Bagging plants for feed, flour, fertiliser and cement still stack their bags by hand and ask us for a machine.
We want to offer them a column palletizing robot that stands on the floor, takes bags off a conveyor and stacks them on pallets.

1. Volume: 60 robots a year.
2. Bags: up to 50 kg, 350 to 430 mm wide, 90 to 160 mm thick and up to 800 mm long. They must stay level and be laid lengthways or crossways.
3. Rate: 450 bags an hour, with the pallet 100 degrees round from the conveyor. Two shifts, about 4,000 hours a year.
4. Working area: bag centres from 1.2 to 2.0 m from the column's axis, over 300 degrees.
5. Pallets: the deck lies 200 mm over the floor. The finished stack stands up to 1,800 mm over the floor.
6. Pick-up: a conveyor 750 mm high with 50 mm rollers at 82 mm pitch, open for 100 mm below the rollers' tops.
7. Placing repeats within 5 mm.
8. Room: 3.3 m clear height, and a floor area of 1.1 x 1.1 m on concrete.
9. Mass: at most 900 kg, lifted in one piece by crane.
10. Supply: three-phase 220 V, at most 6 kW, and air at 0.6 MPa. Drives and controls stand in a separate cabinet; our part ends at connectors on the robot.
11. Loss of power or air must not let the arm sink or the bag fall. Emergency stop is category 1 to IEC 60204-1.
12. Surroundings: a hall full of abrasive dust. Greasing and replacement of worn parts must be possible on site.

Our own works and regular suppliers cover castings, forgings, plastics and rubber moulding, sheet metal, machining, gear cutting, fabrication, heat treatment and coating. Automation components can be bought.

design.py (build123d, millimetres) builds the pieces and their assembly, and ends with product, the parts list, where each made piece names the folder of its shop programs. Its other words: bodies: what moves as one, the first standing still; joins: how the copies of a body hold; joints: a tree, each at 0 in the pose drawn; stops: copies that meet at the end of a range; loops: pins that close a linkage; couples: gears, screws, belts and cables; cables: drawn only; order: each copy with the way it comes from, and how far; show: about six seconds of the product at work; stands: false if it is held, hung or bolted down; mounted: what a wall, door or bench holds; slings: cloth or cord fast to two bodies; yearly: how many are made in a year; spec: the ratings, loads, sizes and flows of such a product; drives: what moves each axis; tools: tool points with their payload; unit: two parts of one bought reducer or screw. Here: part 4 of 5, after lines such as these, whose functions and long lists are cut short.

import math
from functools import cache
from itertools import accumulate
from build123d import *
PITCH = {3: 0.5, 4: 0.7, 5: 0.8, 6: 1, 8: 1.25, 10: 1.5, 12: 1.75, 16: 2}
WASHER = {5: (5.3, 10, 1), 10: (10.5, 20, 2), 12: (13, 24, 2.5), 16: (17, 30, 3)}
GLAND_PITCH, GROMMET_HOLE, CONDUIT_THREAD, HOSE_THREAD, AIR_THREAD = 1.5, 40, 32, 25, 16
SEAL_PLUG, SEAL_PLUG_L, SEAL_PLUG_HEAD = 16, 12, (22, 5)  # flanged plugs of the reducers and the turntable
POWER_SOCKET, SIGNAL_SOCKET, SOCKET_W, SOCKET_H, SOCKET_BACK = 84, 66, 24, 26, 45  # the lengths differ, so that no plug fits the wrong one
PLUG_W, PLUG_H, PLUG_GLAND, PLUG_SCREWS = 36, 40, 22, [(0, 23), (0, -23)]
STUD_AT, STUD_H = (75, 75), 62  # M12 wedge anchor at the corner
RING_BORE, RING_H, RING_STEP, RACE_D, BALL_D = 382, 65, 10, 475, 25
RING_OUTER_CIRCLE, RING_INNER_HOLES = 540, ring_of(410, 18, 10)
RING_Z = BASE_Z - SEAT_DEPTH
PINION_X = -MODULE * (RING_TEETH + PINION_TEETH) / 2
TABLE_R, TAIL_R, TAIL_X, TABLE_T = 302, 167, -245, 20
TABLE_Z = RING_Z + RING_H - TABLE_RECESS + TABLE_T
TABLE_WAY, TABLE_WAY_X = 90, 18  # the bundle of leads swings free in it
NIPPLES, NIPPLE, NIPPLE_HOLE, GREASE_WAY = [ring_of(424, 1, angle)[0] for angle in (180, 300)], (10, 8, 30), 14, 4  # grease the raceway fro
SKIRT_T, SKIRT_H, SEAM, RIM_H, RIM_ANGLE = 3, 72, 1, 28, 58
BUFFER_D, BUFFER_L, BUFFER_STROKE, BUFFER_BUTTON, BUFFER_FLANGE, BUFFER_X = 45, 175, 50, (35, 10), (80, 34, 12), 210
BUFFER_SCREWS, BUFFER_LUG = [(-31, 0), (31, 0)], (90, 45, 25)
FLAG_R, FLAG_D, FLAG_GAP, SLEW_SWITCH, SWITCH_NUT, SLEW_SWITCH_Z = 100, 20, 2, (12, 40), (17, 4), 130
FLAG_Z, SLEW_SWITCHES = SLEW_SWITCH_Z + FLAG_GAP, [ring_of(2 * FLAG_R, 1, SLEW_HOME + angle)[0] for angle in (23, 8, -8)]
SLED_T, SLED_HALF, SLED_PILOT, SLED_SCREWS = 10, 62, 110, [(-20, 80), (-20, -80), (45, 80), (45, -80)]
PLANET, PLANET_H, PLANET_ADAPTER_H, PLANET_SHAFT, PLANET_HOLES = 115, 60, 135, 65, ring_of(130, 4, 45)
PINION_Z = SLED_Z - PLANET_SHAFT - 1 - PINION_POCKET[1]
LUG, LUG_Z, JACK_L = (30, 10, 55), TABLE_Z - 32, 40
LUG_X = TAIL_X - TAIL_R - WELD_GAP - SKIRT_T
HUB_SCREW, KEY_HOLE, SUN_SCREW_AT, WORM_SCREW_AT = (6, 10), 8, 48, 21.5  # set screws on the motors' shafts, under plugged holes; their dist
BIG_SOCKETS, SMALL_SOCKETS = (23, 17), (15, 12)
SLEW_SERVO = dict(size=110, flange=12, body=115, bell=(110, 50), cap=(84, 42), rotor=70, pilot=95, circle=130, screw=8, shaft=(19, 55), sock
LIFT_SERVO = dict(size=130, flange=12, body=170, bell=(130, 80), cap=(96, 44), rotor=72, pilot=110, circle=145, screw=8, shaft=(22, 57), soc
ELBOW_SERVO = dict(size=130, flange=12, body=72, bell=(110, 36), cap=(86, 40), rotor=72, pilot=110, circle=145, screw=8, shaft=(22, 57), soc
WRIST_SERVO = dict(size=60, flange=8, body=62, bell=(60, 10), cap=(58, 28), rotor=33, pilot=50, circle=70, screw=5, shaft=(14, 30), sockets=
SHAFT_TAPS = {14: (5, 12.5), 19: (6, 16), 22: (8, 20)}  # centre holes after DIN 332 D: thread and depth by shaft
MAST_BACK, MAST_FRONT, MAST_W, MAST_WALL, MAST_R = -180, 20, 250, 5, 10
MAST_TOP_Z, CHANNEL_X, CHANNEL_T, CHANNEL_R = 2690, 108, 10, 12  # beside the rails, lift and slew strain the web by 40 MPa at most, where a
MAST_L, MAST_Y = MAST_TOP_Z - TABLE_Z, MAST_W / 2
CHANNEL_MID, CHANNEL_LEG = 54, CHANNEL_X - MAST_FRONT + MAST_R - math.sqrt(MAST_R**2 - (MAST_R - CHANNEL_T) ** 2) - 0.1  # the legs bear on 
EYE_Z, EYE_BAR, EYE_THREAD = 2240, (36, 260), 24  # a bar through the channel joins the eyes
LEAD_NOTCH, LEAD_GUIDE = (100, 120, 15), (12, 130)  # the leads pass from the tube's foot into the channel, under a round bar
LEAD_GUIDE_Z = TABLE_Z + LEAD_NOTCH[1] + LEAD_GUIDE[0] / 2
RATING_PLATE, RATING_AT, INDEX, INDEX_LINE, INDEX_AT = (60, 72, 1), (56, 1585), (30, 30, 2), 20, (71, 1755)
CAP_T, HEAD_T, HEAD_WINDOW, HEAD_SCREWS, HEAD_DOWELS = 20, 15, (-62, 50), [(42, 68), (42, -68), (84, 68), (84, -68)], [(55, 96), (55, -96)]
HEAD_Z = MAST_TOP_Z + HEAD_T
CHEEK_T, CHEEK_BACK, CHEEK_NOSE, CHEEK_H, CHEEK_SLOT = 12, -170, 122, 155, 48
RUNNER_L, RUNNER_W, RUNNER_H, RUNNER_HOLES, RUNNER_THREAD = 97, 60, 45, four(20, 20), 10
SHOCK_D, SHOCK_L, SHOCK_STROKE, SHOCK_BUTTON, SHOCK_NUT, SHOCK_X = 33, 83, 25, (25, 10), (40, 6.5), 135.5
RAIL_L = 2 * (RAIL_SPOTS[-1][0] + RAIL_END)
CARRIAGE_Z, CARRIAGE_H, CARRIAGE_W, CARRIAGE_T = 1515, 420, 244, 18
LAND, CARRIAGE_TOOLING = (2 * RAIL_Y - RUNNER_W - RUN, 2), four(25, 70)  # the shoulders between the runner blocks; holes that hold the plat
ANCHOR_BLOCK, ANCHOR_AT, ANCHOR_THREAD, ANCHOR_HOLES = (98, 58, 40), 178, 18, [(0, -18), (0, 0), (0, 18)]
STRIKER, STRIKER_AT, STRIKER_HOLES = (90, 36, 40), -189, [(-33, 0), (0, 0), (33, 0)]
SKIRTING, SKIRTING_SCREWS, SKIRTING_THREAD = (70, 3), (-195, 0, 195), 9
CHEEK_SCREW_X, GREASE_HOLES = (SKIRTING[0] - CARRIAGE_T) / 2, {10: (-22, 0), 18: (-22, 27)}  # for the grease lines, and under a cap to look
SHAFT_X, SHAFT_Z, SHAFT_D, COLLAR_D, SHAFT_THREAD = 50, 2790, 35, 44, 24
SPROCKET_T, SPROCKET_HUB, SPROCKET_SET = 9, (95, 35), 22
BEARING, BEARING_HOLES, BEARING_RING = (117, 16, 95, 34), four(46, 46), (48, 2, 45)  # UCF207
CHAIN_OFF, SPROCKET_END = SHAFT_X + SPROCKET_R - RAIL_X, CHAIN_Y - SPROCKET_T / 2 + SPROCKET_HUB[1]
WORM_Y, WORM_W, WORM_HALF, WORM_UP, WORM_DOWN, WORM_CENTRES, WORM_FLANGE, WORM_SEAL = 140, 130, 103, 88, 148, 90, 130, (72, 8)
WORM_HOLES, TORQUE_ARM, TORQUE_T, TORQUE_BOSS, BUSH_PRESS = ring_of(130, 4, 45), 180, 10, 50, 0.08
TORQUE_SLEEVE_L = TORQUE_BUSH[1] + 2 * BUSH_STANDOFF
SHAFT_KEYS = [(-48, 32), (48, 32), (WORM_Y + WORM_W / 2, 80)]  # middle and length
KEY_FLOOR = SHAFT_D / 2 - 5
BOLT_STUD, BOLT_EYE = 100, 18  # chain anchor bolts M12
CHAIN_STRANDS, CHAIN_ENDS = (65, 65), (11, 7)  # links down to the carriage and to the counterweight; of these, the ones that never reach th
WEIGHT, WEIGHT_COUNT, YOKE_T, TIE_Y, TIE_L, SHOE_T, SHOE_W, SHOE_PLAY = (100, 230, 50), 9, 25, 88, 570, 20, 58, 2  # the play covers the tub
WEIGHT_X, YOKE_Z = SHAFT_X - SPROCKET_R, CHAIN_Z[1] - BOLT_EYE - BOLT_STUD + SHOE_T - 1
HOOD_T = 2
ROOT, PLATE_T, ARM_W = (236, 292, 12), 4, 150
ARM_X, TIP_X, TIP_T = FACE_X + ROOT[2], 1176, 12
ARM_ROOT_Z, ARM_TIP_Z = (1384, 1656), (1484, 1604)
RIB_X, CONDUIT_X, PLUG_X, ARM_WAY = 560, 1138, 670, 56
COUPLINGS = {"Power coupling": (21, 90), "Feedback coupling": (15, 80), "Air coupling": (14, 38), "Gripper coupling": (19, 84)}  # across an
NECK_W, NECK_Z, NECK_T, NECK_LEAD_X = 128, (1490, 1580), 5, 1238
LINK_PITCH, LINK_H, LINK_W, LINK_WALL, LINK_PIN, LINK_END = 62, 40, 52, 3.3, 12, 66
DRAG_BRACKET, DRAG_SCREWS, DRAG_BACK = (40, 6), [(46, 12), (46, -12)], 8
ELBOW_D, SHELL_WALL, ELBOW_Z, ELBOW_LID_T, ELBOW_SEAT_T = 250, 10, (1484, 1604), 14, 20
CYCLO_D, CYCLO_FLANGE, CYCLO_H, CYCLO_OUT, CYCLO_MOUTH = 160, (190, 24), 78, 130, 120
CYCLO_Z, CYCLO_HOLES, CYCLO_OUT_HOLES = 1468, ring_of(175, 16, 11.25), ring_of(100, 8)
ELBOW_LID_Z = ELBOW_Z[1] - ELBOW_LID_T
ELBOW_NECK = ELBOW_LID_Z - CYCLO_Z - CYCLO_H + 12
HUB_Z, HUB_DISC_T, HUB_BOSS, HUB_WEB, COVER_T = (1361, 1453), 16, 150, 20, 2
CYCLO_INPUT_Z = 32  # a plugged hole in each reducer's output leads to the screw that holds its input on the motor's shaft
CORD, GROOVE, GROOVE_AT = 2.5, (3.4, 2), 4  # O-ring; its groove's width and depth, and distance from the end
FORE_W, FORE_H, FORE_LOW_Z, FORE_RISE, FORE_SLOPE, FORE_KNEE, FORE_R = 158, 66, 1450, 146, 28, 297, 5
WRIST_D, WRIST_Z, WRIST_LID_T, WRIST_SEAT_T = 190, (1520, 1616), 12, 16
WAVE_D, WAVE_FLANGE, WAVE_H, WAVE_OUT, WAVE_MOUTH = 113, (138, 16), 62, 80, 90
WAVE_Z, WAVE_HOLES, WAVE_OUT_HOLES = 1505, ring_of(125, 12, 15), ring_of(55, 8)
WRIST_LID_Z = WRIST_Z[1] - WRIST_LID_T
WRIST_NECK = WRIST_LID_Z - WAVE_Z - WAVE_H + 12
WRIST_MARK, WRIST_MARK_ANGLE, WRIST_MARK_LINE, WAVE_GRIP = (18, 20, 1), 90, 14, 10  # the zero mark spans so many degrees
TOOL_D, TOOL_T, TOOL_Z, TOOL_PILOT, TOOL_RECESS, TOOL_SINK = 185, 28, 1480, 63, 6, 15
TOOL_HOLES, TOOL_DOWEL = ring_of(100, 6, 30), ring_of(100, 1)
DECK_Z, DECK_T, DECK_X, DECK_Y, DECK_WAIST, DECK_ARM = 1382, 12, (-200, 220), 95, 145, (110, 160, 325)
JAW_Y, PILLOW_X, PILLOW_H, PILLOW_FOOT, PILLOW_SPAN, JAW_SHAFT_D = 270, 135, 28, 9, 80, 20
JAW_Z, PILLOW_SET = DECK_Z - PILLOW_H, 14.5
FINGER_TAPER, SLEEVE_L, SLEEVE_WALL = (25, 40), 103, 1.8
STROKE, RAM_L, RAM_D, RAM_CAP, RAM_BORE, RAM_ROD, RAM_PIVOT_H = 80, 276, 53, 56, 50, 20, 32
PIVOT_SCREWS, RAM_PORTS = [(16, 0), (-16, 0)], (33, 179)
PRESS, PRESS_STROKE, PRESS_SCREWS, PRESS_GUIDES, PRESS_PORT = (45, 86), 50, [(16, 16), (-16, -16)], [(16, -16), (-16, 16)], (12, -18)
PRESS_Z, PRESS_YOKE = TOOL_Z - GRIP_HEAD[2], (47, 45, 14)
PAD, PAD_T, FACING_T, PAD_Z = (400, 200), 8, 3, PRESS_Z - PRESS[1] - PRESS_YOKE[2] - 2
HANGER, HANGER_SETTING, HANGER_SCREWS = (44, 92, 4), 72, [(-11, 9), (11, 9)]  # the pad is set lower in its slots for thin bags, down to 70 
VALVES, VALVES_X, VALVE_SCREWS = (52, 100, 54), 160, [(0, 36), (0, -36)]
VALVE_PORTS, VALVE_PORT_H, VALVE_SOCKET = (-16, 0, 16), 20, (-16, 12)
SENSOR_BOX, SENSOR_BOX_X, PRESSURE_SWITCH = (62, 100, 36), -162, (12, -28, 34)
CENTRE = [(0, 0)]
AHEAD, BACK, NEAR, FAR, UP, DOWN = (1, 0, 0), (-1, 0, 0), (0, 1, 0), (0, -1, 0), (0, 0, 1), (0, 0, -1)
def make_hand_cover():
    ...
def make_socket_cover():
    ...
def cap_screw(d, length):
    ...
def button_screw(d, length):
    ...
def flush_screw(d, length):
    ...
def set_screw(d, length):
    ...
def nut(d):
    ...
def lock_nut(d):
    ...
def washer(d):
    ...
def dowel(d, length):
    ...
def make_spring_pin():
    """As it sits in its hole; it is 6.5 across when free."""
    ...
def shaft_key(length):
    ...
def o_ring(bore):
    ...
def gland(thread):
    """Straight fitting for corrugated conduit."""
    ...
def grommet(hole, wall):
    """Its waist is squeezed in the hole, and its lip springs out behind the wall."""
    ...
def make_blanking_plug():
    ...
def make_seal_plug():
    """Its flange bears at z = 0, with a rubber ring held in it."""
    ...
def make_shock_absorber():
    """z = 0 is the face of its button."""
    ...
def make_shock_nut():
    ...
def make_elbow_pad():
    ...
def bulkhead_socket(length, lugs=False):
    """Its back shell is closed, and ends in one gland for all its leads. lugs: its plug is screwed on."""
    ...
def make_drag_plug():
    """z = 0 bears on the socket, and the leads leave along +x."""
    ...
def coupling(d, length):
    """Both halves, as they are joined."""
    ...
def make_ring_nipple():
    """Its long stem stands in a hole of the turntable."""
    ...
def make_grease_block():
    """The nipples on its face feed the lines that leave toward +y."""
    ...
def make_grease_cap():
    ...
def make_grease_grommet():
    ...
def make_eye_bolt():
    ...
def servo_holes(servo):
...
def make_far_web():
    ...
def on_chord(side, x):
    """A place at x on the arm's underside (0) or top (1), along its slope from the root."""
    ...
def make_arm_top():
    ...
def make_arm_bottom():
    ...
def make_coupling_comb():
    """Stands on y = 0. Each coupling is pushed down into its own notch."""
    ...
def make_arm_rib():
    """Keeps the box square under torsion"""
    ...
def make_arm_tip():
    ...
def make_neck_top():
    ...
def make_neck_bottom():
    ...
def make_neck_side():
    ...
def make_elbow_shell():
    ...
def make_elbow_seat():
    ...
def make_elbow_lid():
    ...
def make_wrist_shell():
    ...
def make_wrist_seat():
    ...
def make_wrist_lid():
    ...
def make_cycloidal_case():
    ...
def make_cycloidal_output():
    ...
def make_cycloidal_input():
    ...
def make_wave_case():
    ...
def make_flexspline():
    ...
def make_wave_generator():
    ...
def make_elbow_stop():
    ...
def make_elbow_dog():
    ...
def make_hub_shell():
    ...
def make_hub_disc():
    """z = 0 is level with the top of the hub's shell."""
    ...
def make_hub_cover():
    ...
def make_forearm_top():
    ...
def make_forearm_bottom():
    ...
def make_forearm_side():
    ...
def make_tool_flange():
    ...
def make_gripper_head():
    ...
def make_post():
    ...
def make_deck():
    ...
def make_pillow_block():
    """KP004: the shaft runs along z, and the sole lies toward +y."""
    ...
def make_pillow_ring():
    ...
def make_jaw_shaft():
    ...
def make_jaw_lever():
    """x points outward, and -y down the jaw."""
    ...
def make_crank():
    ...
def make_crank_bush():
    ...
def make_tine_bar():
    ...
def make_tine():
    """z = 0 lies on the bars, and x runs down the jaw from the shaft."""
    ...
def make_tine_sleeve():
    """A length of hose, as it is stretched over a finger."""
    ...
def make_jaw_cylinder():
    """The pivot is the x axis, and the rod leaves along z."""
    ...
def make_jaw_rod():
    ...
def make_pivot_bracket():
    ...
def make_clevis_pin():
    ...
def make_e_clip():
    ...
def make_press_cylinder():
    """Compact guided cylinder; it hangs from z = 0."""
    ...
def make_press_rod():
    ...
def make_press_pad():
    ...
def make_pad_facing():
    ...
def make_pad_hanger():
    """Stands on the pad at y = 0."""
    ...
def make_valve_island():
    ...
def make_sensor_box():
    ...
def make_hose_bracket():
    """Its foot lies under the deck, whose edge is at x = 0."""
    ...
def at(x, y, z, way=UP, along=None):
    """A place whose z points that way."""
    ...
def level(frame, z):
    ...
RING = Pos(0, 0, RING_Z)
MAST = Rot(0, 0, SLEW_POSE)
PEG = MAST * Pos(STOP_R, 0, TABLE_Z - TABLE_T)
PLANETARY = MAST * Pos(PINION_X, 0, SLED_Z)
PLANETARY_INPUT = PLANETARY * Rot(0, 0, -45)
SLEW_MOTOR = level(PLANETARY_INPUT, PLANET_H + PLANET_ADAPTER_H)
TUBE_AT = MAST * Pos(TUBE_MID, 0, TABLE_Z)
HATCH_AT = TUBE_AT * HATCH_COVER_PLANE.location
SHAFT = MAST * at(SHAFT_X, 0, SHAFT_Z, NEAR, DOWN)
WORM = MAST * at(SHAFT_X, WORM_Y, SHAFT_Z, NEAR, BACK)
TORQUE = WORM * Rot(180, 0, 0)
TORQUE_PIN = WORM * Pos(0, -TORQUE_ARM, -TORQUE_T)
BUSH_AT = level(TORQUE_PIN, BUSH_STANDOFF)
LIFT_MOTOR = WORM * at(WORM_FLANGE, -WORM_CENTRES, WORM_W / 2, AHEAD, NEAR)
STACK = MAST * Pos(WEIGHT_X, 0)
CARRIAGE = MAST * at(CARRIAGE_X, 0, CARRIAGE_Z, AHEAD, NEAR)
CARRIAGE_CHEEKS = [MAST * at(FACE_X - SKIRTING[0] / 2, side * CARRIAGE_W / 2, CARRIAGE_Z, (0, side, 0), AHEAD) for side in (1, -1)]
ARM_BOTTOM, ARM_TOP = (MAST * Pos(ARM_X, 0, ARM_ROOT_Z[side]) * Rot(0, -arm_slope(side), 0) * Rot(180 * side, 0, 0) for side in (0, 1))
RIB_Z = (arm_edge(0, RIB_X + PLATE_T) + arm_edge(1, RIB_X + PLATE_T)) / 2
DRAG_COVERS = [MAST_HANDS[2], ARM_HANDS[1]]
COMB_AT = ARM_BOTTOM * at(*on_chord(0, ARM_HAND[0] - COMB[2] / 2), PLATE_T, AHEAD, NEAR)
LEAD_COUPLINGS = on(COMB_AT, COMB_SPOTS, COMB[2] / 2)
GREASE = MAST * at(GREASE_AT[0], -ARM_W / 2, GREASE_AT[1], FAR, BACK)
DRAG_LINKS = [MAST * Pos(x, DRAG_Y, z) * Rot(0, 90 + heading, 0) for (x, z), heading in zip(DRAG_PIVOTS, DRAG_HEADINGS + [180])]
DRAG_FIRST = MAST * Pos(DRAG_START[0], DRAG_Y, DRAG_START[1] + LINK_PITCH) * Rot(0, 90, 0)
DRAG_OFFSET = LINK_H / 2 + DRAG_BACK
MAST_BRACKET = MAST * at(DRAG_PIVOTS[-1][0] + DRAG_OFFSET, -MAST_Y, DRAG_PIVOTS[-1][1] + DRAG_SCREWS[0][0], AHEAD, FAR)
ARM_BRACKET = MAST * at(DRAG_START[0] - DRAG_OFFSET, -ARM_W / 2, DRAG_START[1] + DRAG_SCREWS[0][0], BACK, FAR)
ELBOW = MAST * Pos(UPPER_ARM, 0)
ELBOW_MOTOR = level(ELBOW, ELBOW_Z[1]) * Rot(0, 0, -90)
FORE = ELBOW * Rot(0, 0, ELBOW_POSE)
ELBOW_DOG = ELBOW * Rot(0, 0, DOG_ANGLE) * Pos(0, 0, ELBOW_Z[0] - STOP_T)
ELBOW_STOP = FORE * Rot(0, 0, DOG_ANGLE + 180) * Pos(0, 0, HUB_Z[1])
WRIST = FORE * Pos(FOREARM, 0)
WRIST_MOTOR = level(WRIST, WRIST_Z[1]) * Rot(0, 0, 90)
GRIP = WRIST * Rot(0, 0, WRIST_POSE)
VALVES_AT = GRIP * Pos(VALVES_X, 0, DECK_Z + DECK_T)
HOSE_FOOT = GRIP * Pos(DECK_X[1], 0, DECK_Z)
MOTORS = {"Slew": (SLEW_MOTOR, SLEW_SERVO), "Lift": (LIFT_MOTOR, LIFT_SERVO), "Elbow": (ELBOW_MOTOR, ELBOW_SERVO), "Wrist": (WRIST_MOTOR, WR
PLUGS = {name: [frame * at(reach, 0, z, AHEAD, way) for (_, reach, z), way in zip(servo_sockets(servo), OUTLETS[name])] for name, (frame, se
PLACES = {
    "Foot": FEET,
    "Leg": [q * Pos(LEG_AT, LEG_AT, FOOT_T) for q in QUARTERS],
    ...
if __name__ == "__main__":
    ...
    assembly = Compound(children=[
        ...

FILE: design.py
        *[place * make_zero_mark() for place in PLACES["Zero mark"]],  # Zero mark
        RING * make_ring_gear(),  # Ring gear-1
        *[place * cap_screw(12, 60) for place in PLACES["Ring screw"]],  # Ring screw
        level(MAST, RING_Z) * make_ring_inner(),  # Ring inner-1
        level(MAST, RING_Z) * make_ring_balls(),  # Ring balls-1
        level(MAST, RING_Z) * make_ring_seal(),  # Ring seal-1
        level(MAST, TABLE_Z - TABLE_T) * make_turntable(),  # Turntable-1
        *[place * cap_screw(12, 40) for place in PLACES["Table screw"]],  # Table screw
        MAST * at(TABLE_WAY_X, 0, TABLE_Z - TABLE_T, DOWN) * grommet(TABLE_WAY, TABLE_T),  # Table grommet-1
        *[place * make_seal_plug() for place in PLACES["Port plug"]],  # Port plug
        *[place * make_ring_nipple() for place in PLACES["Ring nipple"]],  # Ring nipple
        level(MAST, TABLE_Z - SKIRT_H) * make_skirt(),  # Skirt-1
        level(MAST, TABLE_Z) * make_rim(),  # Rim-1
        PEG * make_slew_peg(),  # Slew peg-1
        *[place * cap_screw(10, 35) for place in PLACES["Peg screw"]],  # Peg screw
        MAST * Pos(-FLAG_R, 0, FLAG_Z) * make_slew_flag(),  # Slew flag-1
        MAST * Pos(LUG_X - LUG[1] / 2, 0, LUG_Z) * Rot(0, 0, 90) * make_jack_lug(),  # Jack lug-1
        PLANETARY * at(-SLED_HALF - JACK_L, 0, -SLED_T / 2, BACK) * set_screw(8, JACK_L),  # Jack screw-1
        MAST * at(LUG_X - LUG[1], 0, TABLE_Z + SLED_T / 2, BACK) * nut(8),  # Jack nut-1
        level(PLANETARY, -SLED_T) * make_drive_sled(),  # Drive sled-1
        *[place * washer(10) for place in PLACES["Sled washer"]],  # Sled washer
        *[place * cap_screw(10, 30) for place in PLACES["Sled screw"]],  # Sled screw
        PLANETARY * make_planetary_case(),  # Planetary case-1
        PLANETARY_INPUT * make_planetary_adapter(),  # Planetary adapter-1
        PLANETARY * make_planetary_output(),  # Planetary output-1
        PLANETARY_INPUT * make_planetary_sun(),  # Planetary sun-1
        *[place * cap_screw(8, 20) for place in PLACES["Gearbox screw"]],  # Gearbox screw
        MAST * Pos(PINION_X, 0, PINION_Z) * make_pinion(),  # Pinion-1
        *[place * make_end_washer() for place in PLACES["End washer"]],  # End washer
        *[place * cap_screw(10, 25) for place in PLACES["End screw"]],  # End screw
        SLEW_MOTOR * servo_stator(SLEW_SERVO, braked=True),  # Slew stator-1
        SLEW_MOTOR * servo_rotor(SLEW_SERVO),  # Slew rotor-1
        SLEW_MOTOR * servo_brake(SLEW_SERVO),  # Slew brake-1
        SLEW_MOTOR * servo_encoder(SLEW_SERVO),  # Slew encoder-1
        *[place * cap_screw(8, 25) for place in PLACES["Motor screw"]],  # Motor screw
        *[place * angle_plug(BIG_SOCKETS[0]) for place in PLACES["Power plug"]],  # Power plug
        *[place * angle_plug(BIG_SOCKETS[1]) for place in PLACES["Feedback plug"]],  # Feedback plug
        *[place * set_screw(*HUB_SCREW) for place in PLACES["Hub set screw"]],  # Hub set screw
        *[place * set_screw(KEY_HOLE, 8) for place in PLACES["Key hole plug"]],  # Key hole plug
        TUBE_AT * make_mast_tube(),  # Mast tube-1
        HATCH_AT * make_hatch_cover(),  # Hatch cover-1
        *[place * button_screw(5, 6) for place in PLACES["Hatch screw"]],  # Hatch screw
        MAST * at(CHANNEL_X, 0, TABLE_Z + MAST_L / 2, BACK, FAR) * make_mast_channel(),  # Mast channel-1
        level(MAST, MAST_TOP_Z - CAP_T) * make_channel_cap(),  # Channel cap-1
        MAST * at(SHAFT_X, MAST_Y, SHAFT_Z - TORQUE_ARM, NEAR, AHEAD) * make_mast_boss(),  # Mast boss-1
        MAST * at(CHANNEL_MID, 0, EYE_Z, NEAR) * make_eye_bar(),  # Eye bar-1
        MAST * at(MAST_FRONT + LEAD_GUIDE[0] / 2, 0, LEAD_GUIDE_Z, NEAR) * make_lead_guide(),  # Lead guide-1
        MAST_BRACKET * make_mast_bracket(),  # Mast bracket-1
        *[place * make_lead_bar() for place in PLACES["Lead bar"]],  # Lead bar
        *[place * make_hand_cover() for place in PLACES["Mast cover"]],  # Mast cover
        DRAG_COVERS[0] * make_socket_cover(),  # Mast socket cover-1
        *[place * button_screw(4, 8) for place in PLACES["Mast cover screw"]],  # Mast cover screw
        *[place * make_eye_bolt() for place in PLACES["Eye bolt"]],  # Eye bolt
        MAST * at(RATING_AT[0], MAST_Y, RATING_AT[1], NEAR, AHEAD) * make_rating_plate(),  # Rating plate-1
        *[place * grommet(GROMMET_HOLE, CHANNEL_T) for place in PLACES["Mast grommet"]],  # Mast grommet
        *[place * grommet(GROMMET_HOLE, NECK_T) for place in PLACES["Grommet"]],  # Grommet
        *[place * make_rail_strip() for place in PLACES["Rail strip"]],  # Rail strip
        *[place * make_rail() for place in PLACES["Rail"]],  # Rail
        *[place * cap_screw(8, 25) for place in PLACES["Rail screw"]],  # Rail screw
        *[place * make_runner_block() for place in PLACES["Runner block"]],  # Runner block
        *[place * make_stop_bar() for place in PLACES["Stop bar"]],  # Stop bar
        *[place * cap_screw(8, 30) for place in PLACES["Stop bar screw"]],  # Stop bar screw
        *[place * make_shock_absorber() for place in PLACES["Shock absorber"]],  # Shock absorber
        *[place * make_shock_nut() for place in PLACES["Shock nut"]],  # Shock nut
        level(MAST, MAST_TOP_Z) * make_head_plate(),  # Head plate-1
        MAST * at(0, MAST_Y, HEAD_Z, FAR, AHEAD) * make_near_cheek(),  # Near cheek-1
        MAST * at(0, CHEEK_T - MAST_Y, HEAD_Z, FAR, AHEAD) * make_far_cheek(),  # Far cheek-1
        *[place * cap_screw(10, 30) for place in PLACES["Head screw"]],  # Head screw
        *[place * dowel(8, 24) for place in PLACES["Head dowel"]],  # Head dowel
        SHAFT * make_head_shaft(),  # Head shaft-1
        *[place * make_sprocket() for place in PLACES["Sprocket"]],  # Sprocket
        *[place * shaft_key(SHAFT_KEYS[0][1]) for place in PLACES["Sprocket key"]],  # Sprocket key
        *[place * set_screw(8, 16) for place in PLACES["Sprocket set screw"]],  # Sprocket set screw
        *[place * make_flange_bearing() for place in PLACES["Flange bearing"]],  # Flange bearing
        *[place * make_flange_bearing_ring() for place in PLACES["Flange bearing ring"]],  # Flange bearing ring
        *[place * set_screw(6, 8) for place in PLACES["Bearing set screw"]],  # Bearing set screw
        *[place * flush_screw(12, 40) for place in PLACES["Bearing screw"]],  # Bearing screw
        *[place * nut(12) for place in PLACES["Bearing nut"]],  # Bearing nut
        level(SHAFT, SPROCKET_END) * make_shim_ring(),  # Shim ring-1
        level(SHAFT, MAST_Y - CHEEK_T - BEARING_RING[1]) * make_shaft_spacer(),  # Shaft spacer-1
        SHAFT * at(KEY_FLOOR, 0, SHAFT_KEYS[2][0], AHEAD, UP) * shaft_key(SHAFT_KEYS[2][1]),  # Gearbox key-1
        WORM * make_worm_case(),  # Worm case-1
        WORM * at(-WORM_HALF, -WORM_CENTRES, WORM_W / 2, AHEAD) * make_worm_cap(),  # Worm cap-1
        level(WORM, WORM_W - 5 - WORM_SEAL[1]) * make_worm_seal(),  # Worm seal-1
        level(SHAFT, WORM_Y) * make_worm_wheel(),  # Worm wheel-1
        LIFT_MOTOR * make_worm(),  # Worm-1
        TORQUE * make_torque_arm(),  # Torque arm-1
        *[place * flush_screw(10, 25) for place in PLACES["Torque arm screw"]],  # Torque arm screw
        BUSH_AT * make_torque_boss(),  # Torque boss-1
        BUSH_AT * make_torque_shell(),  # Torque shell-1
        BUSH_AT * make_torque_bush(),  # Torque bush-1
        TORQUE_PIN * make_torque_sleeve(),  # Torque sleeve-1
        level(TORQUE_PIN, TORQUE_SLEEVE_L) * washer(16),  # Torque washer-1
        level(TORQUE_PIN, TORQUE_SLEEVE_L + WASHER[16][2]) * cap_screw(16, 70),  # Torque screw-1
        LIFT_MOTOR * servo_stator(LIFT_SERVO, braked=True),  # Lift stator-1
        LIFT_MOTOR * servo_rotor(LIFT_SERVO),  # Lift rotor-1
        LIFT_MOTOR * servo_brake(LIFT_SERVO),  # Lift brake-1
        LIFT_MOTOR * servo_encoder(LIFT_SERVO),  # Lift encoder-1
        level(MAST, HEAD_Z) * make_hood(),  # Hood-1
        MAST * at(0, MAST_Y + HOOD_T, HEAD_Z, FAR, AHEAD) * make_near_hood_side(),  # Near hood side-1
        MAST * at(0, -MAST_Y, HEAD_Z, FAR, AHEAD) * make_far_hood_side(),  # Far hood side-1
        *[place * button_screw(5, 12) for place in PLACES["Hood screw"]],  # Hood screw
        *[place * chain_end(CHAIN_ENDS[0]) for place in PLACES["Carriage chain"]],  # Carriage chain
        *[place * chain_end(CHAIN_ENDS[1]) for place in PLACES["Weight chain"]],  # Weight chain
        *[place * make_chain_bolt() for place in PLACES["Chain bolt"]],  # Chain bolt
        *[place * nut(12) for place in PLACES["Chain nut"]],  # Chain nut
        *[place * lock_nut(12) for place in PLACES["Chain lock nut"]],  # Chain lock nut
        *[place * make_weight() for place in PLACES["Weight"]],  # Weight
        level(STACK, YOKE_Z) * make_weight_yoke(),  # Weight yoke-1
        *[place * make_guide_shoe() for place in PLACES["Guide shoe"]],  # Guide shoe
        *[place * make_tie_rod() for place in PLACES["Tie rod"]],  # Tie rod
        *[place * washer(16) for place in PLACES["Tie washer"]],  # Tie washer
        *[place * lock_nut(16) for place in PLACES["Tie nut"]],  # Tie nut
        CARRIAGE * make_carriage_plate(),  # Carriage plate-1
        *[place * cap_screw(8, 16) for place in PLACES["Runner screw"]],  # Runner screw
        CARRIAGE * Pos(0, ANCHOR_AT, -LAND[1]) * make_chain_anchor(),  # Chain anchor-1
        CARRIAGE * Pos(0, STRIKER_AT, -LAND[1]) * make_lift_striker(),  # Lift striker-1
        *[place * cap_screw(8, 35) for place in PLACES["Anchor screw"]],  # Anchor screw
        *[place * make_carriage_cheek() for place in PLACES["Carriage cheek"]],  # Carriage cheek
        *[place * button_screw(4, 10) for place in PLACES["Cheek screw"]],  # Cheek screw
        *[place * make_grease_cap() for place in PLACES["Grease cap"]],  # Grease cap
        CARRIAGE_CHEEKS[1] * Pos(*GREASE_HOLES[min(GREASE_HOLES)], SKIRTING[1]) * make_grease_grommet(),  # Grease grommet-1
        level(MAST, CARRIAGE_Z - CARRIAGE_H / 2) * make_lower_bellows(),  # Lower bellows-1
        level(MAST, CARRIAGE_Z + CARRIAGE_H / 2) * make_upper_bellows(),  # Upper bellows-1
        *[place * cap_screw(6, 16) for place in PLACES["Clip screw"]],  # Clip screw
        *[place * cap_screw(6, 16) for place in PLACES["Bellows screw"]],  # Bellows screw
        level(CARRIAGE, CARRIAGE_T) * make_root_flange(),  # Root flange-1
        *[place * dowel(8, 24) for place in PLACES["Root dowel"]],  # Root dowel
        *[place * cap_screw(10, 25) for place in PLACES["Root screw"]],  # Root screw
        MAST * at(ARM_X, ARM_W / 2, CARRIAGE_Z, FAR, AHEAD) * make_near_web(),  # Near web-1
        MAST * at(ARM_X, PLATE_T - ARM_W / 2, CARRIAGE_Z, FAR, AHEAD) * make_far_web(),  # Far web-1
        ARM_TOP * make_arm_top(),  # Arm top-1
        ARM_BOTTOM * make_arm_bottom(),  # Arm bottom-1
        MAST * at(RIB_X, 0, RIB_Z, AHEAD, NEAR) * make_arm_rib(),  # Arm rib-1
        MAST * at(TIP_X, 0, sum(ARM_TIP_Z) / 2, AHEAD, NEAR) * make_arm_tip(),  # Arm tip-1
        ARM_BRACKET * make_arm_bracket(),  # Arm bracket-1
        level(ELBOW, NECK_Z[1] - NECK_T) * make_neck_top(),  # Neck top-1
        level(ELBOW, NECK_Z[0]) * make_neck_bottom(),  # Neck bottom-1
        *[place * make_neck_side() for place in PLACES["Neck side"]],  # Neck side
        ARM_BOTTOM * at(*on_chord(0, PLUG_X), 0, DOWN) * make_blanking_plug(),  # Blanking plug-1
        *[place * gland(CONDUIT_THREAD) for place in PLACES["Conduit gland"]],  # Conduit gland
        *[place * make_hand_cover() for place in PLACES["Arm cover"]],  # Arm cover
        DRAG_COVERS[1] * make_socket_cover(),  # Arm socket cover-1
        *[place * button_screw(4, 8) for place in PLACES["Arm cover screw"]],  # Arm cover screw
        *[place * bulkhead_socket(POWER_SOCKET, lugs=True) for place in PLACES["Drag socket"]],  # Drag socket
        *[place * make_drag_plug() for place in PLACES["Drag plug"]],  # Drag plug
        *[place * cap_screw(4, 16) for place in PLACES["Plug screw"]],  # Plug screw
        COMB_AT * make_coupling_comb(),  # Coupling comb-1
        LEAD_COUPLINGS[0] * coupling(*COUPLINGS["Power coupling"]),  # Power coupling-1
        LEAD_COUPLINGS[1] * coupling(*COUPLINGS["Feedback coupling"]),  # Feedback coupling-1
        LEAD_COUPLINGS[2] * coupling(*COUPLINGS["Air coupling"]),  # Air coupling-1
        LEAD_COUPLINGS[3] * coupling(*COUPLINGS["Gripper coupling"]),  # Gripper coupling-1
        GREASE * make_grease_block(),  # Grease block-1
        *[place * cap_screw(4, 20) for place in PLACES["Grease block screw"]],  # Grease block screw
        DRAG_FIRST * make_drag_start(),  # Drag start-1
        *[place * make_drag_link() for place in PLACES["Drag link"]],  # Drag link
        DRAG_LINKS[-1] * make_drag_end(),  # Drag end-1
        *[place * cap_screw(5, 16) for place in PLACES["Drag screw"]],  # Drag screw
        level(ELBOW, ELBOW_Z[0]) * make_elbow_shell(),  # Elbow shell-1
        level(ELBOW, ELBOW_Z[0]) * make_elbow_seat(),  # Elbow seat-1
        level(ELBOW, CYCLO_Z) * make_cycloidal_case(),  # Cycloidal case-1
        level(FORE, CYCLO_Z) * make_cycloidal_output(),  # Cycloidal output-1
        level(ELBOW_MOTOR, CYCLO_Z - ELBOW_Z[1]) * make_cycloidal_input(),  # Cycloidal input-1
        *[place * cap_screw(8, 40) for place in PLACES["Cycloidal screw"]],  # Cycloidal screw
        level(ELBOW, ELBOW_LID_Z) * make_elbow_lid(),  # Elbow lid-1
        level(ELBOW, ELBOW_LID_Z - ELBOW_NECK + GROOVE_AT + GROOVE[0] / 2) * o_ring(CYCLO_MOUTH - 2 * GROOVE[1]),  # Elbow seal-1
        *[place * button_screw(5, 25) for place in PLACES["Elbow lid screw"]],  # Elbow lid screw
        ELBOW_MOTOR * servo_stator(ELBOW_SERVO, braked=True),  # Elbow stator-1
        ELBOW_MOTOR * servo_rotor(ELBOW_SERVO),  # Elbow rotor-1
        ELBOW_MOTOR * servo_brake(ELBOW_SERVO),  # Elbow brake-1
        ELBOW_MOTOR * servo_encoder(ELBOW_SERVO),  # Elbow encoder-1
        ELBOW_DOG * make_elbow_dog(),  # Elbow dog-1
        ELBOW_MOTOR * at(0, 0, CYCLO_Z + CYCLO_INPUT_Z - ELBOW_Z[1], DOWN) * cap_screw(8, 65),  # Elbow input screw-1
        *[place * make_seal_plug() for place in PLACES["Output plug"]],  # Output plug
        ELBOW_STOP * make_elbow_stop(),  # Elbow stop-1
        *[place * make_elbow_pad() for place in PLACES["Elbow pad"]],  # Elbow pad
        *[place * cap_screw(6, 16) for place in PLACES["Stop screw"]],  # Stop screw
        level(FORE, HUB_Z[1]) * Rot(180, 0, 0) * make_hub_shell(),  # Hub shell-1
        level(FORE, HUB_Z[1]) * make_hub_disc(),  # Hub disc-1
        *[place * cap_screw(10, 35) for place in PLACES["Hub screw"]],  # Hub screw
        level(FORE, HUB_Z[0]) * make_hub_cover(),  # Hub cover-1
        *[place * button_screw(5, 12) for place in PLACES["Cover screw"]],  # Cover screw
        level(FORE, FORE_LOW_Z) * make_forearm_top(),  # Forearm top-1
        level(FORE, FORE_LOW_Z) * make_forearm_bottom(),  # Forearm bottom-1
        *[place * make_forearm_side() for place in PLACES["Forearm side"]],  # Forearm side
        level(WRIST, WRIST_Z[0]) * make_wrist_shell(),  # Wrist shell-1
        level(WRIST, WRIST_Z[0]) * make_wrist_seat(),  # Wrist seat-1
        level(WRIST, WAVE_Z) * make_wave_case(),  # Wave case-1
        level(GRIP, WAVE_Z) * make_flexspline(),  # Flexspline-1
        level(WRIST_MOTOR, WAVE_Z - WRIST_Z[1]) * make_wave_generator(),  # Wave generator-1
        *[place * cap_screw(6, 30) for place in PLACES["Wave screw"]],  # Wave screw
        level(WRIST, WRIST_LID_Z) * make_wrist_lid(),  # Wrist lid-1
        level(WRIST, WRIST_LID_Z - WRIST_NECK + GROOVE_AT + GROOVE[0] / 2) * o_ring(WAVE_MOUTH - 2 * GROOVE[1]),  # Wrist seal-1
        *[place * button_screw(5, 20) for place in PLACES["Wrist lid screw"]],  # Wrist lid screw
        WRIST_MOTOR * servo_stator(WRIST_SERVO),  # Wrist stator-1
        WRIST_MOTOR * servo_rotor(WRIST_SERVO),  # Wrist rotor-1
        WRIST_MOTOR * servo_encoder(WRIST_SERVO),  # Wrist encoder-1
        *[place * cap_screw(5, 20) for place in PLACES["Wrist motor screw"]],  # Wrist motor screw
        WRIST_MOTOR * at(0, 0, -WRIST_SERVO["shaft"][1] - WAVE_GRIP, DOWN) * cap_screw(5, 20),  # Wrist input screw-1
        PLUGS["Wrist"][0] * angle_plug(SMALL_SOCKETS[0]),  # Wrist plug-1
        *[place * angle_plug(SMALL_SOCKETS[1]) for place in PLACES["Signal plug"]],  # Signal plug
        *[place * make_wrist_mark() for place in PLACES["Wrist mark"]],  # Wrist mark
        *[place * gland(HOSE_THREAD) for place in PLACES["Hose gland"]],  # Hose gland
        level(GRIP, TOOL_Z) * make_tool_flange(),  # Tool flange-1
        *[place * cap_screw(10, 25) for place in PLACES["Flange screw"]],  # Flange screw
        GRIP * Pos(*TOOL_DOWEL[0], TOOL_Z - 12) * dowel(8, 20),  # Tool dowel-1
        level(GRIP, PRESS_Z) * make_gripper_head(),  # Gripper head-1
        *[place * cap_screw(8, 30) for place in PLACES["Tool screw"]],  # Tool screw
        *[place * make_post() for place in PLACES["Post"]],  # Post
        *[place * cap_screw(8, 25) for place in PLACES["Post screw"]],  # Post screw
        level(GRIP, DECK_Z) * make_deck(),  # Deck-1
        *[place * cap_screw(8, 30) for place in PLACES["Deck screw"]],  # Deck screw
        level(GRIP, PRESS_Z) * make_press_cylinder(),  # Press cylinder-1
        level(GRIP, PRESS_Z) * make_press_rod(),  # Press rod-1
        *[place * cap_screw(6, 20) for place in PLACES["Press screw"]],  # Press screw
        level(GRIP, PAD_Z - PAD_T) * make_press_pad(),  # Press pad-1
        level(GRIP, PAD_Z - PAD_T - FACING_T) * make_pad_facing(),  # Pad facing-1
        *[place * make_pad_hanger() for place in PLACES["Pad hanger"]],  # Pad hanger
        *[place * washer(5) for place in PLACES["Pad washer"]],  # Pad washer
        *[place * cap_screw(5, 12) for place in PLACES["Pad screw"]],  # Pad screw
        VALVES_AT * make_valve_island(),  # Valve island-1
        GRIP * Pos(SENSOR_BOX_X, 0, DECK_Z + DECK_T) * make_sensor_box(),  # Sensor box-1
        *[place * cap_screw(6, 20) for place in PLACES["Fitting screw"]],  # Fitting screw
        HOSE_FOOT * make_hose_bracket(),  # Hose bracket-1
        *[place * cap_screw(5, 16) for place in PLACES["Hose bracket screw"]],  # Hose bracket screw
        *[place * make_pillow_block() for place in PLACES["Pillow block"]],  # Pillow block
        *[place * make_pillow_ring() for place in PLACES["Pillow ring"]],  # Pillow ring
        *[place * set_screw(5, 5) for place in PLACES["Pillow set screw"]],  # Pillow set screw
        *[place * cap_screw(8, 20) for place in PLACES["Pillow screw"]],  # Pillow screw
        *[place * make_jaw_shaft() for place in PLACES["Jaw shaft"]],  # Jaw shaft
        *[place * make_jaw_lever() for place in PLACES["Jaw lever"]],  # Jaw lever
        *[place * make_crank() for place in PLACES["Crank"]],  # Crank
        *[place * make_crank_bush() for place in PLACES["Crank bush"]],  # Crank bush
        *[place * make_spring_pin() for place in PLACES["Lever pin"]],  # Lever pin
        *[place * make_spring_pin() for place in PLACES["Crank pin"]],  # Crank pin

        *[place * make_tine_bar() for place in PLACES["Tine bar"]],  # Tine bar
        *[place * make_tine() for place in PLACES["Tine"]],  # Tine
        *[place * make_tine_sleeve() for place in PLACES["Tine sleeve"]],  # Tine sleeve
        *[place * cap_screw(8, 25) for place in PLACES["Lever screw"]],  # Lever screw
        *[place * make_pivot_bracket() for place in PLACES["Pivot bracket"]],  # Pivot bracket
        *[place * make_jaw_cylinder() for place in PLACES["Jaw cylinder"]],  # Jaw cylinder
        *[place * make_jaw_rod() for place in PLACES["Jaw rod"]],  # Jaw rod
        *[place * make_clevis_pin() for place in PLACES["Clevis pin"]],  # Clevis pin
        *[place * make_e_clip() for place in PLACES["Clevis clip"]],  # Clevis clip
    ])


# ---------------------------------------------------------------- Product
def every(*names):
    """All copies of these pieces."""
    return [f"{name}-{k + 1}" for name in names for k in range(len(PLACES.get(name, [None])))]


def some(name, *numbers):
    return [f"{name}-{k}" for k in numbers]


def half(k, *names):
    """The first (0) or the second (1) half of the copies of these pieces, such as those of the near or the far jaw."""
    return [copy for name in names for copy in every(name)[k * len(PLACES[name]) // 2:(k + 1) * len(PLACES[name]) // 2]]


def spot(frame, x=0, y=0, z=0):
    return [round(v, 3) for v in (frame * Pos(x, y, z)).position]


def heading(frame, way=UP):
    return [round(v, 6) for v in ((frame * Pos(way)).position - frame.position).normalized()]


def made(material, finish, *names, folder=""):
    return {name: {"folder": folder or name.lower().replace(" ", "_"), "material": material, "finish": finish} for name in names}


def standard(size, *names, finish="blackened steel"):
    return {name: {"bought": size, "finish": finish} for name in names}


def unit(name, material, finish, grams, *threads):
    return {"bought": name, "material": material, "finish": finish, "grams": grams, **({"threads": sum(threads, [])} if threads else {})}


def threads(d, z0, z1, spots=CENTRE, plane=Plane.XY, male=False, pitch=None):
    return [{"male": male, "d": d, "pitch": pitch or PITCH[d], "from": spot(plane.location, x, y, z0), "to": spot(plane.location, x, y, z1)} for x, y in spots]


def servo_parts(joint, name, grams):
    """grams: stator, rotor, encoder, and the brake if there is one."""
    servo = MOTORS[joint][1]
    length, (tap, depth) = servo["shaft"][1], SHAFT_TAPS[servo["shaft"][0]]
    power, feedback = (threads(d, reach + d / 2, reach, [(0, z)], Plane.YZ, True, 1) for d, reach, z in servo_sockets(servo))
    return {f"{joint} stator": unit(name, STEEL, BLACK, grams[0], power), f"{joint} rotor": unit(name, C45, "steel", grams[1], threads(tap, -length, depth - length)),
            f"{joint} encoder": unit(name, ALUMINIUM, BLACK, grams[2], feedback), **{f"{joint} brake": unit(name, STEEL, BLACK, mass) for mass in grams[3:]}}


def motor_plug(name, d, grams):
    return unit(f"angled plug M{d}, keyed, {name}", "zinc", "#2a2a2c paint", grams, threads(d, 0, d / 2, pitch=1))


STEEL, C45, ALLOY, HARD, STAINLESS, ALUMINIUM = "mild steel S235", "steel C45", "alloy steel 42CrMo4", "bearing steel 100Cr6", "stainless steel 304", "aluminium 6061-T6"
GREY, YELLOW, BLACK, SILVER = "#8796ab paint", "#ffd60a paint", "#1b1b1d paint", "#d5d8dc paint"
SLEWING_RING = "four-point slewing ring 595 x 382 x 65, 117 teeth of module 5, sealed"
PLANETARY_UNIT = "planetary gearbox 115, 30:1, 310 N m rated and 550 peak, 9 kN radial"
WORM_UNIT = "worm gearbox size 090, 30:1, hollow shaft 35"
CYCLOIDAL_UNIT = "cycloidal reducer size 40, 121:1, 412 N m, with angular-contact bearings and lip seal"
WAVE_UNIT = "strain wave reducer size 32, 80:1, with sealed crossed-roller bearing"
SERVO_UNIT = "AC servo motor {}, 220 V {}, with {}thermal protector and absolute encoder"
CHAIN_UNIT = "roller chain 10B-1, 147 links, with two connecting links"
DRAG_UNIT = "drag chain 32 x 38, pitch 62, with end links"
RAM_UNIT = "air cylinder 50 x 80 with rod clevis and reed switch"
PRESS_UNIT = "compact guided air cylinder 32 x 50"
BUSH_UNIT = "bonded rubber-metal bush 16 x 40 x 40/42, steel shell and sleeve, 3.5 kN radial"
WORM_INPUT = [(x - WORM_CENTRES, y + WORM_W / 2) for x, y in servo_holes(LIFT_SERVO)]
SUN_SCREW = [(0, PLANET_H + PLANET_ADAPTER_H - SUN_SCREW_AT)]

PIECES = {
    **made(STEEL, GREY, "Foot", "Leg", "Base rail", "Gusset", "Base plate", "Connector panel", "Turntable", "Skirt", "Rim", "Lead bracket", "Pin seat", "Jack lug", "Drive sled",
           "Mast tube", "Mast channel", "Channel cap", "Mast boss", "Mast bracket", "Rail strip", "Head plate", "Near cheek", "Far cheek", "Carriage cheek", "Weight", "Weight yoke",
           "Lead bar", "Hatch cover", "Switch rail", "Switch bracket", "Slew flag", "Eye bar", "Lead guide"),
    **made(STEEL, GREY, "Mast cover", folder="hand_cover"),
    **made(STEEL, YELLOW, "Arm cover", folder="hand_cover"),
    **made(STEEL, GREY, "Mast socket cover", folder="socket_cover"),
    **made(STEEL, YELLOW, "Arm socket cover", folder="socket_cover"),
    **made(STEEL, YELLOW, "Hood", "Near hood side", "Far hood side", "Carriage plate", "Root flange", "Near web", "Far web", "Arm top", "Arm bottom", "Arm rib", "Arm tip",
           "Arm bracket", "Neck top", "Neck bottom", "Neck side", "Elbow shell", "Elbow seat", "Hub shell", "Hub disc", "Hub cover", "Forearm top", "Forearm bottom",
           "Forearm side", "Wrist shell", "Wrist seat", "Elbow dog", "Elbow stop"),
    **made(STEEL, "zinc steel", "End washer", "Shaft spacer", "Torque arm", "Torque boss", "Chain anchor", "Lift striker", "Crank", "Hose bracket"),
    **made("structural steel S355", GREY, "Buffer lug", "Stop rocker"),
    **made("structural steel S355", "zinc steel", "Stop bar"),
    **made(C45, "steel", "Head shaft"),
    **made(C45, "nickel", "Jaw shaft"),
    **made(ALLOY, "steel", "Pinion", "Slew peg"),
    **made(ALUMINIUM, YELLOW, "Elbow lid", "Wrist lid"),
    **made(ALUMINIUM, "#2b2b2d anodised aluminium", "Tool flange"),
    **made(ALUMINIUM, "aluminium", "Gripper head", "Post", "Deck"),
    **made(ALUMINIUM, "#e0a81e anodised aluminium", "Jaw lever"),
    **made("aluminium 5052-H32", "aluminium", "Press pad", "Pad hanger", "Rating plate", "Zero mark", "Wrist mark"),
    **made("rubber NR", "#d8d2bc rubber", "Pad facing"),
    **made("rubber NR", "black rubber", "Coupling comb"),
    **made(STAINLESS, "stainless steel", "Tine bar", "Tine"),
    **made("acetal (POM)", "white plastic", "Guide shoe"),

    "Ring gear": unit(SLEWING_RING, ALLOY, "blackened steel", 33000),
    "Ring inner": unit(SLEWING_RING, ALLOY, "steel", 23500, threads(12, RING_H, RING_H - 26, RING_INNER_HOLES), threads(NIPPLE[0], RING_H, RING_H - NIPPLE[1] - 2, NIPPLES, pitch=1)),
    "Ring nipple": unit("grease nipple M10 x 1, long stem", STEEL, "zinc steel", 25, threads(NIPPLE[0], -NIPPLE[1], 0, male=True, pitch=1)),
    "Ring balls": unit(SLEWING_RING, HARD, "steel", 2500),
    "Ring seal": unit(SLEWING_RING, "rubber NBR", "black rubber", 60),
    **servo_parts("Slew", SERVO_UNIT.format(110, "2 kW 6.4 N m 3000 rpm", "high-inertia rotor, 24 V spring brake 8 N m, "), (4600, 2400, 400, 1400)),
    **servo_parts("Lift", SERVO_UNIT.format(130, "2.1 kW 10 N m", "24 V spring brake 16 N m, "), (8300, 2700, 500, 2200)),
    **servo_parts("Elbow", SERVO_UNIT.format(130, "0.85 kW 5.4 N m", "24 V spring brake 8 N m, "), (3700, 1200, 400, 1200)),
    **servo_parts("Wrist", SERVO_UNIT.format(60, "0.4 kW 1.3 N m", ""), (850, 300, 100)),
    "Planetary case": unit(PLANETARY_UNIT, STEEL, "#efe6cf paint", 3300),
    "Planetary adapter": unit(PLANETARY_UNIT, ALUMINIUM, BLACK, 2600, threads(8, PLANET_H + PLANET_ADAPTER_H, PLANET_H + PLANET_ADAPTER_H - 18, servo_holes(SLEW_SERVO)),
                              threads(KEY_HOLE, -46, -22, SUN_SCREW, Plane.XZ)),
    "Planetary output": unit(PLANETARY_UNIT, ALLOY, "steel", 2500, threads(10, -PLANET_SHAFT, 24 - PLANET_SHAFT)),
    "Planetary sun": unit(PLANETARY_UNIT, ALLOY, "steel", 600, threads(HUB_SCREW[0], -21, -SLEW_SERVO["shaft"][0] / 2, SUN_SCREW, Plane.XZ)),
    "Worm case": unit(WORM_UNIT, "aluminium A380", SILVER, 6500, threads(10, 0, 20, WORM_HOLES), threads(8, WORM_FLANGE, WORM_FLANGE - 16, WORM_INPUT, Plane.YZ),
                      threads(KEY_HOLE, WORM_W / 2 + 48, WORM_W / 2 + 23, [(WORM_FLANGE - WORM_SCREW_AT, -WORM_CENTRES)])),
    "Worm seal": unit(WORM_UNIT, "rubber NBR", "black rubber", 25),
    "Worm cap": unit(WORM_UNIT, "rubber NBR", "#5a4e38 rubber", 30),
    "Worm wheel": unit(WORM_UNIT, "phosphor bronze", "steel", 4300),
    "Worm": unit(WORM_UNIT, "case-hardening steel 16MnCr5", "steel", 2200, threads(HUB_SCREW[0], -23, -LIFT_SERVO["shaft"][0] / 2, [(0, -WORM_SCREW_AT)], Plane.XZ)),
    "Cycloidal case": unit(CYCLOIDAL_UNIT, ALLOY, "steel", 4400),
    "Cycloidal output": unit(CYCLOIDAL_UNIT, ALLOY, "steel", 4900, threads(10, 0, 21, CYCLO_OUT_HOLES), threads(SEAL_PLUG, 0, 30, pitch=GLAND_PITCH)),
    "Cycloidal input": unit(CYCLOIDAL_UNIT, ALLOY, "steel", 500),
    "Wave case": unit(WAVE_UNIT, ALLOY, "blackened steel", 1900),
    "Flexspline": unit(WAVE_UNIT, ALLOY, "blackened steel", 850, threads(10, 0, 21, WAVE_OUT_HOLES), threads(SEAL_PLUG, 0, 24, pitch=GLAND_PITCH)),
    "Wave generator": unit(WAVE_UNIT, HARD, "steel", 450),
    "Rail": unit(f"profile rail size 30 x {RAIL_L:g}", HARD, "steel", 9800),
    "Runner block": unit("runner block size 30, sealed", HARD, "steel", 880, threads(8, RUNNER_H, RUNNER_H - RUNNER_THREAD, RUNNER_HOLES)),
    "Sprocket": unit("sprocket 10B, 35 teeth, bore 35 with keyway", C45, "blackened steel", 2800, threads(8, -SPROCKET_HUB[0] / 2, -SHAFT_D / 2, [(0, SPROCKET_SET)], Plane.YZ)),
    "Flange bearing": unit("flange bearing UCF207", "cast iron", "#2f5d8a paint", 1100),
    "Flange bearing ring": unit("flange bearing UCF207", HARD, "steel", 400, threads(6, -BEARING_RING[0] / 2, -SHAFT_D / 2, [(0, BEARING_RING[2] - 5)], Plane.YZ)),
    # The chains' ends only; their running lengths weigh 4 kg more
    "Carriage chain": unit(CHAIN_UNIT, C45, "blackened steel", 165),
    "Weight chain": unit(CHAIN_UNIT, C45, "blackened steel", 105),
    "Chain bolt": unit("chain anchor bolt M12 for 10B", ALLOY, "zinc steel", 100, threads(12, -BOLT_EYE - BOLT_STUD, -BOLT_EYE, male=True)),
    "Sprocket key": unit("parallel key DIN 6885 A 10 x 8 x 32", C45, "steel", 19),
    "Gearbox key": unit("parallel key DIN 6885 A 10 x 8 x 80", C45, "steel", 49),
    "Shim ring": unit("support washer DIN 988 SS 35 x 45 x 2.5", "spring steel", "steel", 12),
    "Torque shell": unit(BUSH_UNIT, STEEL, "zinc steel", 76),
    "Torque bush": unit(BUSH_UNIT, "rubber NR", "black rubber", 18),
    "Torque sleeve": unit(BUSH_UNIT, STEEL, "zinc steel", 132),
    "Lower bellows": unit("pleated way cover 248 x 73 with end frames, 135 to 1900 long", "fabric", "#191918 fabric", 1500),
    "Upper bellows": unit("pleated way cover 248 x 73 with end frames, 135 to 1900 long", "fabric", "#191918 fabric", 1450),
    "Drag link": unit(DRAG_UNIT, "PA6-GF30", "black plastic", 45),
    "Drag start": unit(DRAG_UNIT, "PA6-GF30", "black plastic", 60, threads(5, -DRAG_OFFSET, 4 - LINK_H / 2, [(LINK_PITCH - x, y) for x, y in DRAG_SCREWS])),
    "Drag end": unit(DRAG_UNIT, "PA6-GF30", "black plastic", 60, threads(5, -DRAG_OFFSET, 4 - LINK_H / 2, DRAG_SCREWS)),
    "Slew buffer": unit("hydraulic safety shock absorber 45 with rear flange, 50 mm stroke, 2000 J in an emergency stop", STEEL, "blackened steel", 1500,
                        threads(10, 0, BUFFER_FLANGE[2], BUFFER_SCREWS)),
    "Rocker pin": unit("dowel pin with puller thread ISO 8735 20 x 70, hardened", HARD, "steel", 160),
    "Shock absorber": unit("hydraulic shock absorber M33 x 1.5, 25 mm stroke, 310 J in an emergency stop", STEEL, "blackened steel", 480,
                           threads(SHOCK_D, -SHOCK_BUTTON[1] - SHOCK_STROKE - SHOCK_L, -SHOCK_BUTTON[1] - SHOCK_STROKE, male=True, pitch=GLAND_PITCH)),
    "Shock nut": unit("locking ring M33 x 1.5", STEEL, "blackened steel", 20, threads(SHOCK_D, 0, SHOCK_NUT[1], pitch=GLAND_PITCH)),
    "Elbow pad": unit("polyurethane buffer 38 x 27 x 46, 95 Shore A, 200 J, with a steel sole", "TPU", "#c9cbd0 plastic", 85),
    "Slew switch": unit("inductive proximity switch M12 x 1, flush, 24 V, 4 mm", "brass C360", "nickel", 22, threads(SLEW_SWITCH[0], -SLEW_SWITCH[1], 0, male=True, pitch=1)),
    "Switch nut": unit("lock nut M12 x 1", "brass C360", "nickel", 4, threads(SLEW_SWITCH[0], 0, SWITCH_NUT[1], pitch=1)),
    "Lift switch": unit("inductive proximity switch, flat, 24 V, 8 mm", "PBT-GF30", "#e08a1e plastic", 25),
    "Power socket": unit("bulkhead connector 400 V 40 A, with leading earth contact, closed back shell and cable gland", "aluminium A380", "#8d9296 paint", 260),
    "Signal socket": unit("bulkhead connector 50 V 5 A, screened, with closed back shell and cable gland", "aluminium A380", "#8d9296 paint", 200),
    "Drag socket": unit("modular bulkhead connector for power, signal and air, 400 V 16 A, with closed back shell and cable gland", "aluminium A380", "#8d9296 paint", 260,
                        threads(4, SOCKET_H, SOCKET_H - 10, PLUG_SCREWS)),
    "Drag plug": unit("modular plug for power, signal and air, 400 V 16 A, in a hood with side cable gland", "aluminium A380", "#8d9296 paint", 240),
    "Power coupling": unit("in-line power connector M17, 4 poles with leading earth, 400 V 12 A, plug and socket", "zinc", "nickel", 90),
    "Feedback coupling": unit("in-line connector M12, A-coded, 8 poles, screened, 30 V 2 A, plug and socket", "zinc", "nickel", 45),
    "Air coupling": unit("push-in union for 8 mm hose, 1 MPa", "PBT-GF30", "#2f6db5 plastic", 8),
    "Gripper coupling": unit("in-line connector M16, 14 poles, 60 V 3 A, plug and socket", "zinc", "#2a2a2c paint", 65),
    "Lead clamp": unit("split clamp DIN 3015-1 size 6, bore 44.5, with a soft lining", "PP", "black plastic", 95),
    "Grease block": unit("grease manifold with four nipples", "brass C360", "brass", 180),
    "Grease cap": unit("blind grommet for an 18 mm hole", "rubber EPDM", "#c9cbd0 rubber", 3),
    "Grease grommet": unit("grommet for a 10 mm hole", "rubber EPDM", "black rubber", 1),
    "Air inlet": unit("push-in bulkhead union 8 mm, M16 x 1.5", "brass C360", "nickel", 35, threads(AIR_THREAD, -15, 0, male=True, pitch=GLAND_PITCH)),
    "Power plug": motor_plug("400 V 30 A with a brake pair", BIG_SOCKETS[0], 130),
    "Feedback plug": motor_plug("50 V 3 A, screened", BIG_SOCKETS[1], 60),
    "Wrist plug": motor_plug("400 V 12 A", SMALL_SOCKETS[0], 40),
    "Signal plug": motor_plug("30 V 1.5 A, screened", SMALL_SOCKETS[1], 25),
    "Conduit gland": unit("conduit gland M32", "PA6", "black plastic", 25, threads(CONDUIT_THREAD, -8, 0, male=True, pitch=GLAND_PITCH)),
    "Hose gland": unit("conduit gland M25", "PA6", "black plastic", 16, threads(HOSE_THREAD, -8, 0, male=True, pitch=GLAND_PITCH)),
    "Blanking plug": unit("blanking plug M32", "brass C360", "nickel", 90, threads(CONDUIT_THREAD, -8, 0, male=True, pitch=GLAND_PITCH)),
    "Grommet": unit("grommet for a 40 mm hole", "rubber EPDM", "black rubber", 6),
    "Mast grommet": unit("grommet for a 40 mm hole in 10 mm plate", "rubber EPDM", "black rubber", 9),
    "Table grommet": unit("grommet for a 90 mm hole in 20 mm plate", "rubber EPDM", "black rubber", 38),
    **{name: unit("flanged sealing plug M16 x 1.5 with captive NBR ring, ISO 9974-4", STEEL, "zinc steel", 28, threads(SEAL_PLUG, -SEAL_PLUG_L, 0, male=True, pitch=GLAND_PITCH))
       for name in ("Port plug", "Output plug")},
    "Earth lug": unit("ring terminal M4, toothed, for 4 mm2", "copper", "tin", 2),
    "Floor anchor": unit("wedge anchor M12 x 140", STEEL, "zinc steel", 55, threads(12, STUD_H, 0, male=True)),
    "Eye bolt": unit("swivel eye bolt M16, grade 10, 1500 kg in any direction", ALLOY, "zinc steel", 300, threads(16, 1 - EYE_THREAD, 0, male=True)),
    "Pillow block": unit("pillow block KP004", "zinc", "#c9ccd0 paint", 130),
    "Pillow ring": unit("pillow block KP004", HARD, "blackened steel", 70, threads(5, -14.5, -JAW_SHAFT_D / 2, [(0, PILLOW_SET)], Plane.YZ)),
    "Jaw cylinder": unit(RAM_UNIT, ALUMINIUM, "aluminium", 900),
    "Jaw rod": unit(RAM_UNIT, STAINLESS, "chrome", 560),
    "Pivot bracket": unit("cylinder pivot bracket, size 50", STEEL, "zinc steel", 180, threads(6, -RAM_PIVOT_H, 12 - RAM_PIVOT_H, PIVOT_SCREWS)),
    "Clevis pin": unit("clevis pin 12 x 28 with groove", C45, "zinc steel", 29),
    "Crank bush": unit("plain bush 12 x 14 x 12, PTFE-lined", "phosphor bronze", "bronze", 4),
    **{name: unit("spring pin ISO 8752 6 x 40", "spring steel", "blackened steel", 5) for name in ("Lever pin", "Crank pin")},
    "Press cylinder": unit(PRESS_UNIT, ALUMINIUM, "aluminium", 330, threads(6, 0, -11, PRESS_SCREWS)),
    "Press rod": unit(PRESS_UNIT, C45, "nickel", 290, *[threads(5, side * PRESS_YOKE[0] / 2, side * (PRESS_YOKE[0] / 2 - 10), [(u, PAD_Z - PRESS_Z + v) for u, v in HANGER_SCREWS], Plane.YZ)
                                                      for side in (-1, 1)]),
    "Tine sleeve": unit(f"polyurethane hose 12 x 16, 70 Shore A, {SLEEVE_L} long", "TPU", "#efefd6 rubber", 11),
    "Valve island": unit("valve island, three 5/2 double-solenoid valves 24 V 1 W, with pilot check valves that can be bled by hand", ALUMINIUM, "#4a4e54 paint", 700,
                         threads(6, 0, 12, VALVE_SCREWS), threads(SMALL_SOCKETS[1], VALVES[2] + SMALL_SOCKETS[1] / 2, VALVES[2], [VALVE_SOCKET], male=True, pitch=1)),
    "Sensor box": unit("sensor distribution box 24 V with pressure switch", "PBT-GF30", "#74766c plastic", 330, threads(6, 0, 12, VALVE_SCREWS)),

    # Screws and set screws go in with medium thread-locker, which also seals the key hole plugs; the jack screw, the earth screws and those of covers go in dry.
    **standard("ISO4762 M4x10", "Socket screw", "Switch screw"),
    **standard("ISO4762 M4x16", "Plug screw"),
    **standard("ISO4762 M4x20", "Grease block screw"),
    **standard("ISO4762 M5x12", "Pad screw"),
    **standard("ISO4762 M5x16", "Drag screw", "Hose bracket screw"),
    **standard("ISO4762 M5x20", "Wrist motor screw", "Wrist input screw"),
    **standard("ISO4762 M6x16", "Clip screw", "Bellows screw", "Stop screw"),
    **standard("ISO4762 M6x20", "Press screw", "Fitting screw"),
    **standard("ISO4762 M6x30", "Wave screw"),
    **standard("ISO4762 M6x70", "Clamp screw"),
    **standard("ISO4762 M8x16", "Runner screw"),
    **standard("ISO4762 M8x20", "Gearbox screw", "Pillow screw"),
    **standard("ISO4762 M8x25", "Motor screw", "Rail screw", "Post screw"),
    **standard("ISO4762 M8x25", "Lever screw", finish="stainless steel"),
    **standard("ISO4762 M8x30", "Stop bar screw", "Tool screw", "Deck screw"),
    **standard("ISO4762 M8x35", "Anchor screw"),
    **standard("ISO4762 M8x40", "Cycloidal screw"),
    **standard("ISO4762 M8x65", "Elbow input screw"),
    **standard("ISO4762 M10x25", "Root screw", "Flange screw"),
    **standard("ISO4762 M10x25", "End screw", finish="zinc steel"),
    **standard("ISO4762 M10x30", "Sled screw", "Head screw"),
    **standard("ISO4762 M10x35", "Hub screw", "Peg screw", "Buffer screw"),
    **standard("ISO4762 M12x40", "Table screw", finish="zinc steel"),
    **standard("ISO4762 M12x60", "Ring screw"),
    **standard("ISO4762 M16x70", "Torque screw", finish="zinc steel"),
    **standard("ISO7380 M4x6", "Earth screw", finish="zinc steel"),
    **standard("ISO7380 M4x8", "Mast cover screw", "Arm cover screw", finish="zinc steel"),
    **standard("ISO7380 M4x10", "Cheek screw", finish="zinc steel"),
    **standard("ISO7380 M5x6", "Hatch screw", finish="zinc steel"),
    **standard("ISO7380 M5x12", "Hood screw", "Cover screw", finish="zinc steel"),
    **standard("ISO7380 M5x20", "Wrist lid screw", finish="zinc steel"),
    **standard("ISO7380 M5x25", "Elbow lid screw", finish="zinc steel"),
    **standard("ISO7380 M6x10", "Switch bracket screw", finish="zinc steel"),
    **standard("ISO10642 M10x25", "Torque arm screw"),
    **standard("ISO10642 M12x40", "Bearing screw"),
    **standard("ISO4026 M5x5", "Pillow set screw"),
    **standard("ISO4026 M6x8", "Bearing set screw"),
    **standard("ISO4026 M6x10", "Hub set screw"),
    **standard("ISO4026 M8x8", "Key hole plug", finish="zinc steel"),
    **standard("ISO4026 M8x16", "Sprocket set screw"),
    **standard(f"ISO4026 M8x{JACK_L}", "Jack screw", finish="zinc steel"),
    **standard("ISO4032 M8", "Jack nut", finish="zinc steel"),
    **standard("ISO4032 M12", "Floor nut", "Bearing nut", "Chain nut", finish="zinc steel"),
    **standard("ISO7040 M12", "Chain lock nut", finish="zinc steel"),
    **standard("ISO7040 M16", "Tie nut", finish="zinc steel"),
    **standard("ISO7089 M5", "Pad washer", finish="zinc steel"),
    **standard("ISO7089 M10", "Sled washer", finish="zinc steel"),
    **standard("ISO7089 M12", "Floor washer", finish="zinc steel"),
    **standard("ISO7089 M16", "Tie washer", "Torque washer", finish="zinc steel"),
    **standard(f"ROD M16x{TIE_L}", "Tie rod", finish="zinc steel"),
    **standard("ISO2338 8x20", "Tool dowel", finish="steel"),
    **standard("ISO2338 8x24", "Root dowel", "Head dowel", finish="steel"),
    **standard("DIN6799 9", "Clevis clip"),
    **standard("ORING 116x2.5", "Elbow seal", finish="black rubber"),
    **standard("ORING 86x2.5", "Wrist seal", finish="black rubber"),
}
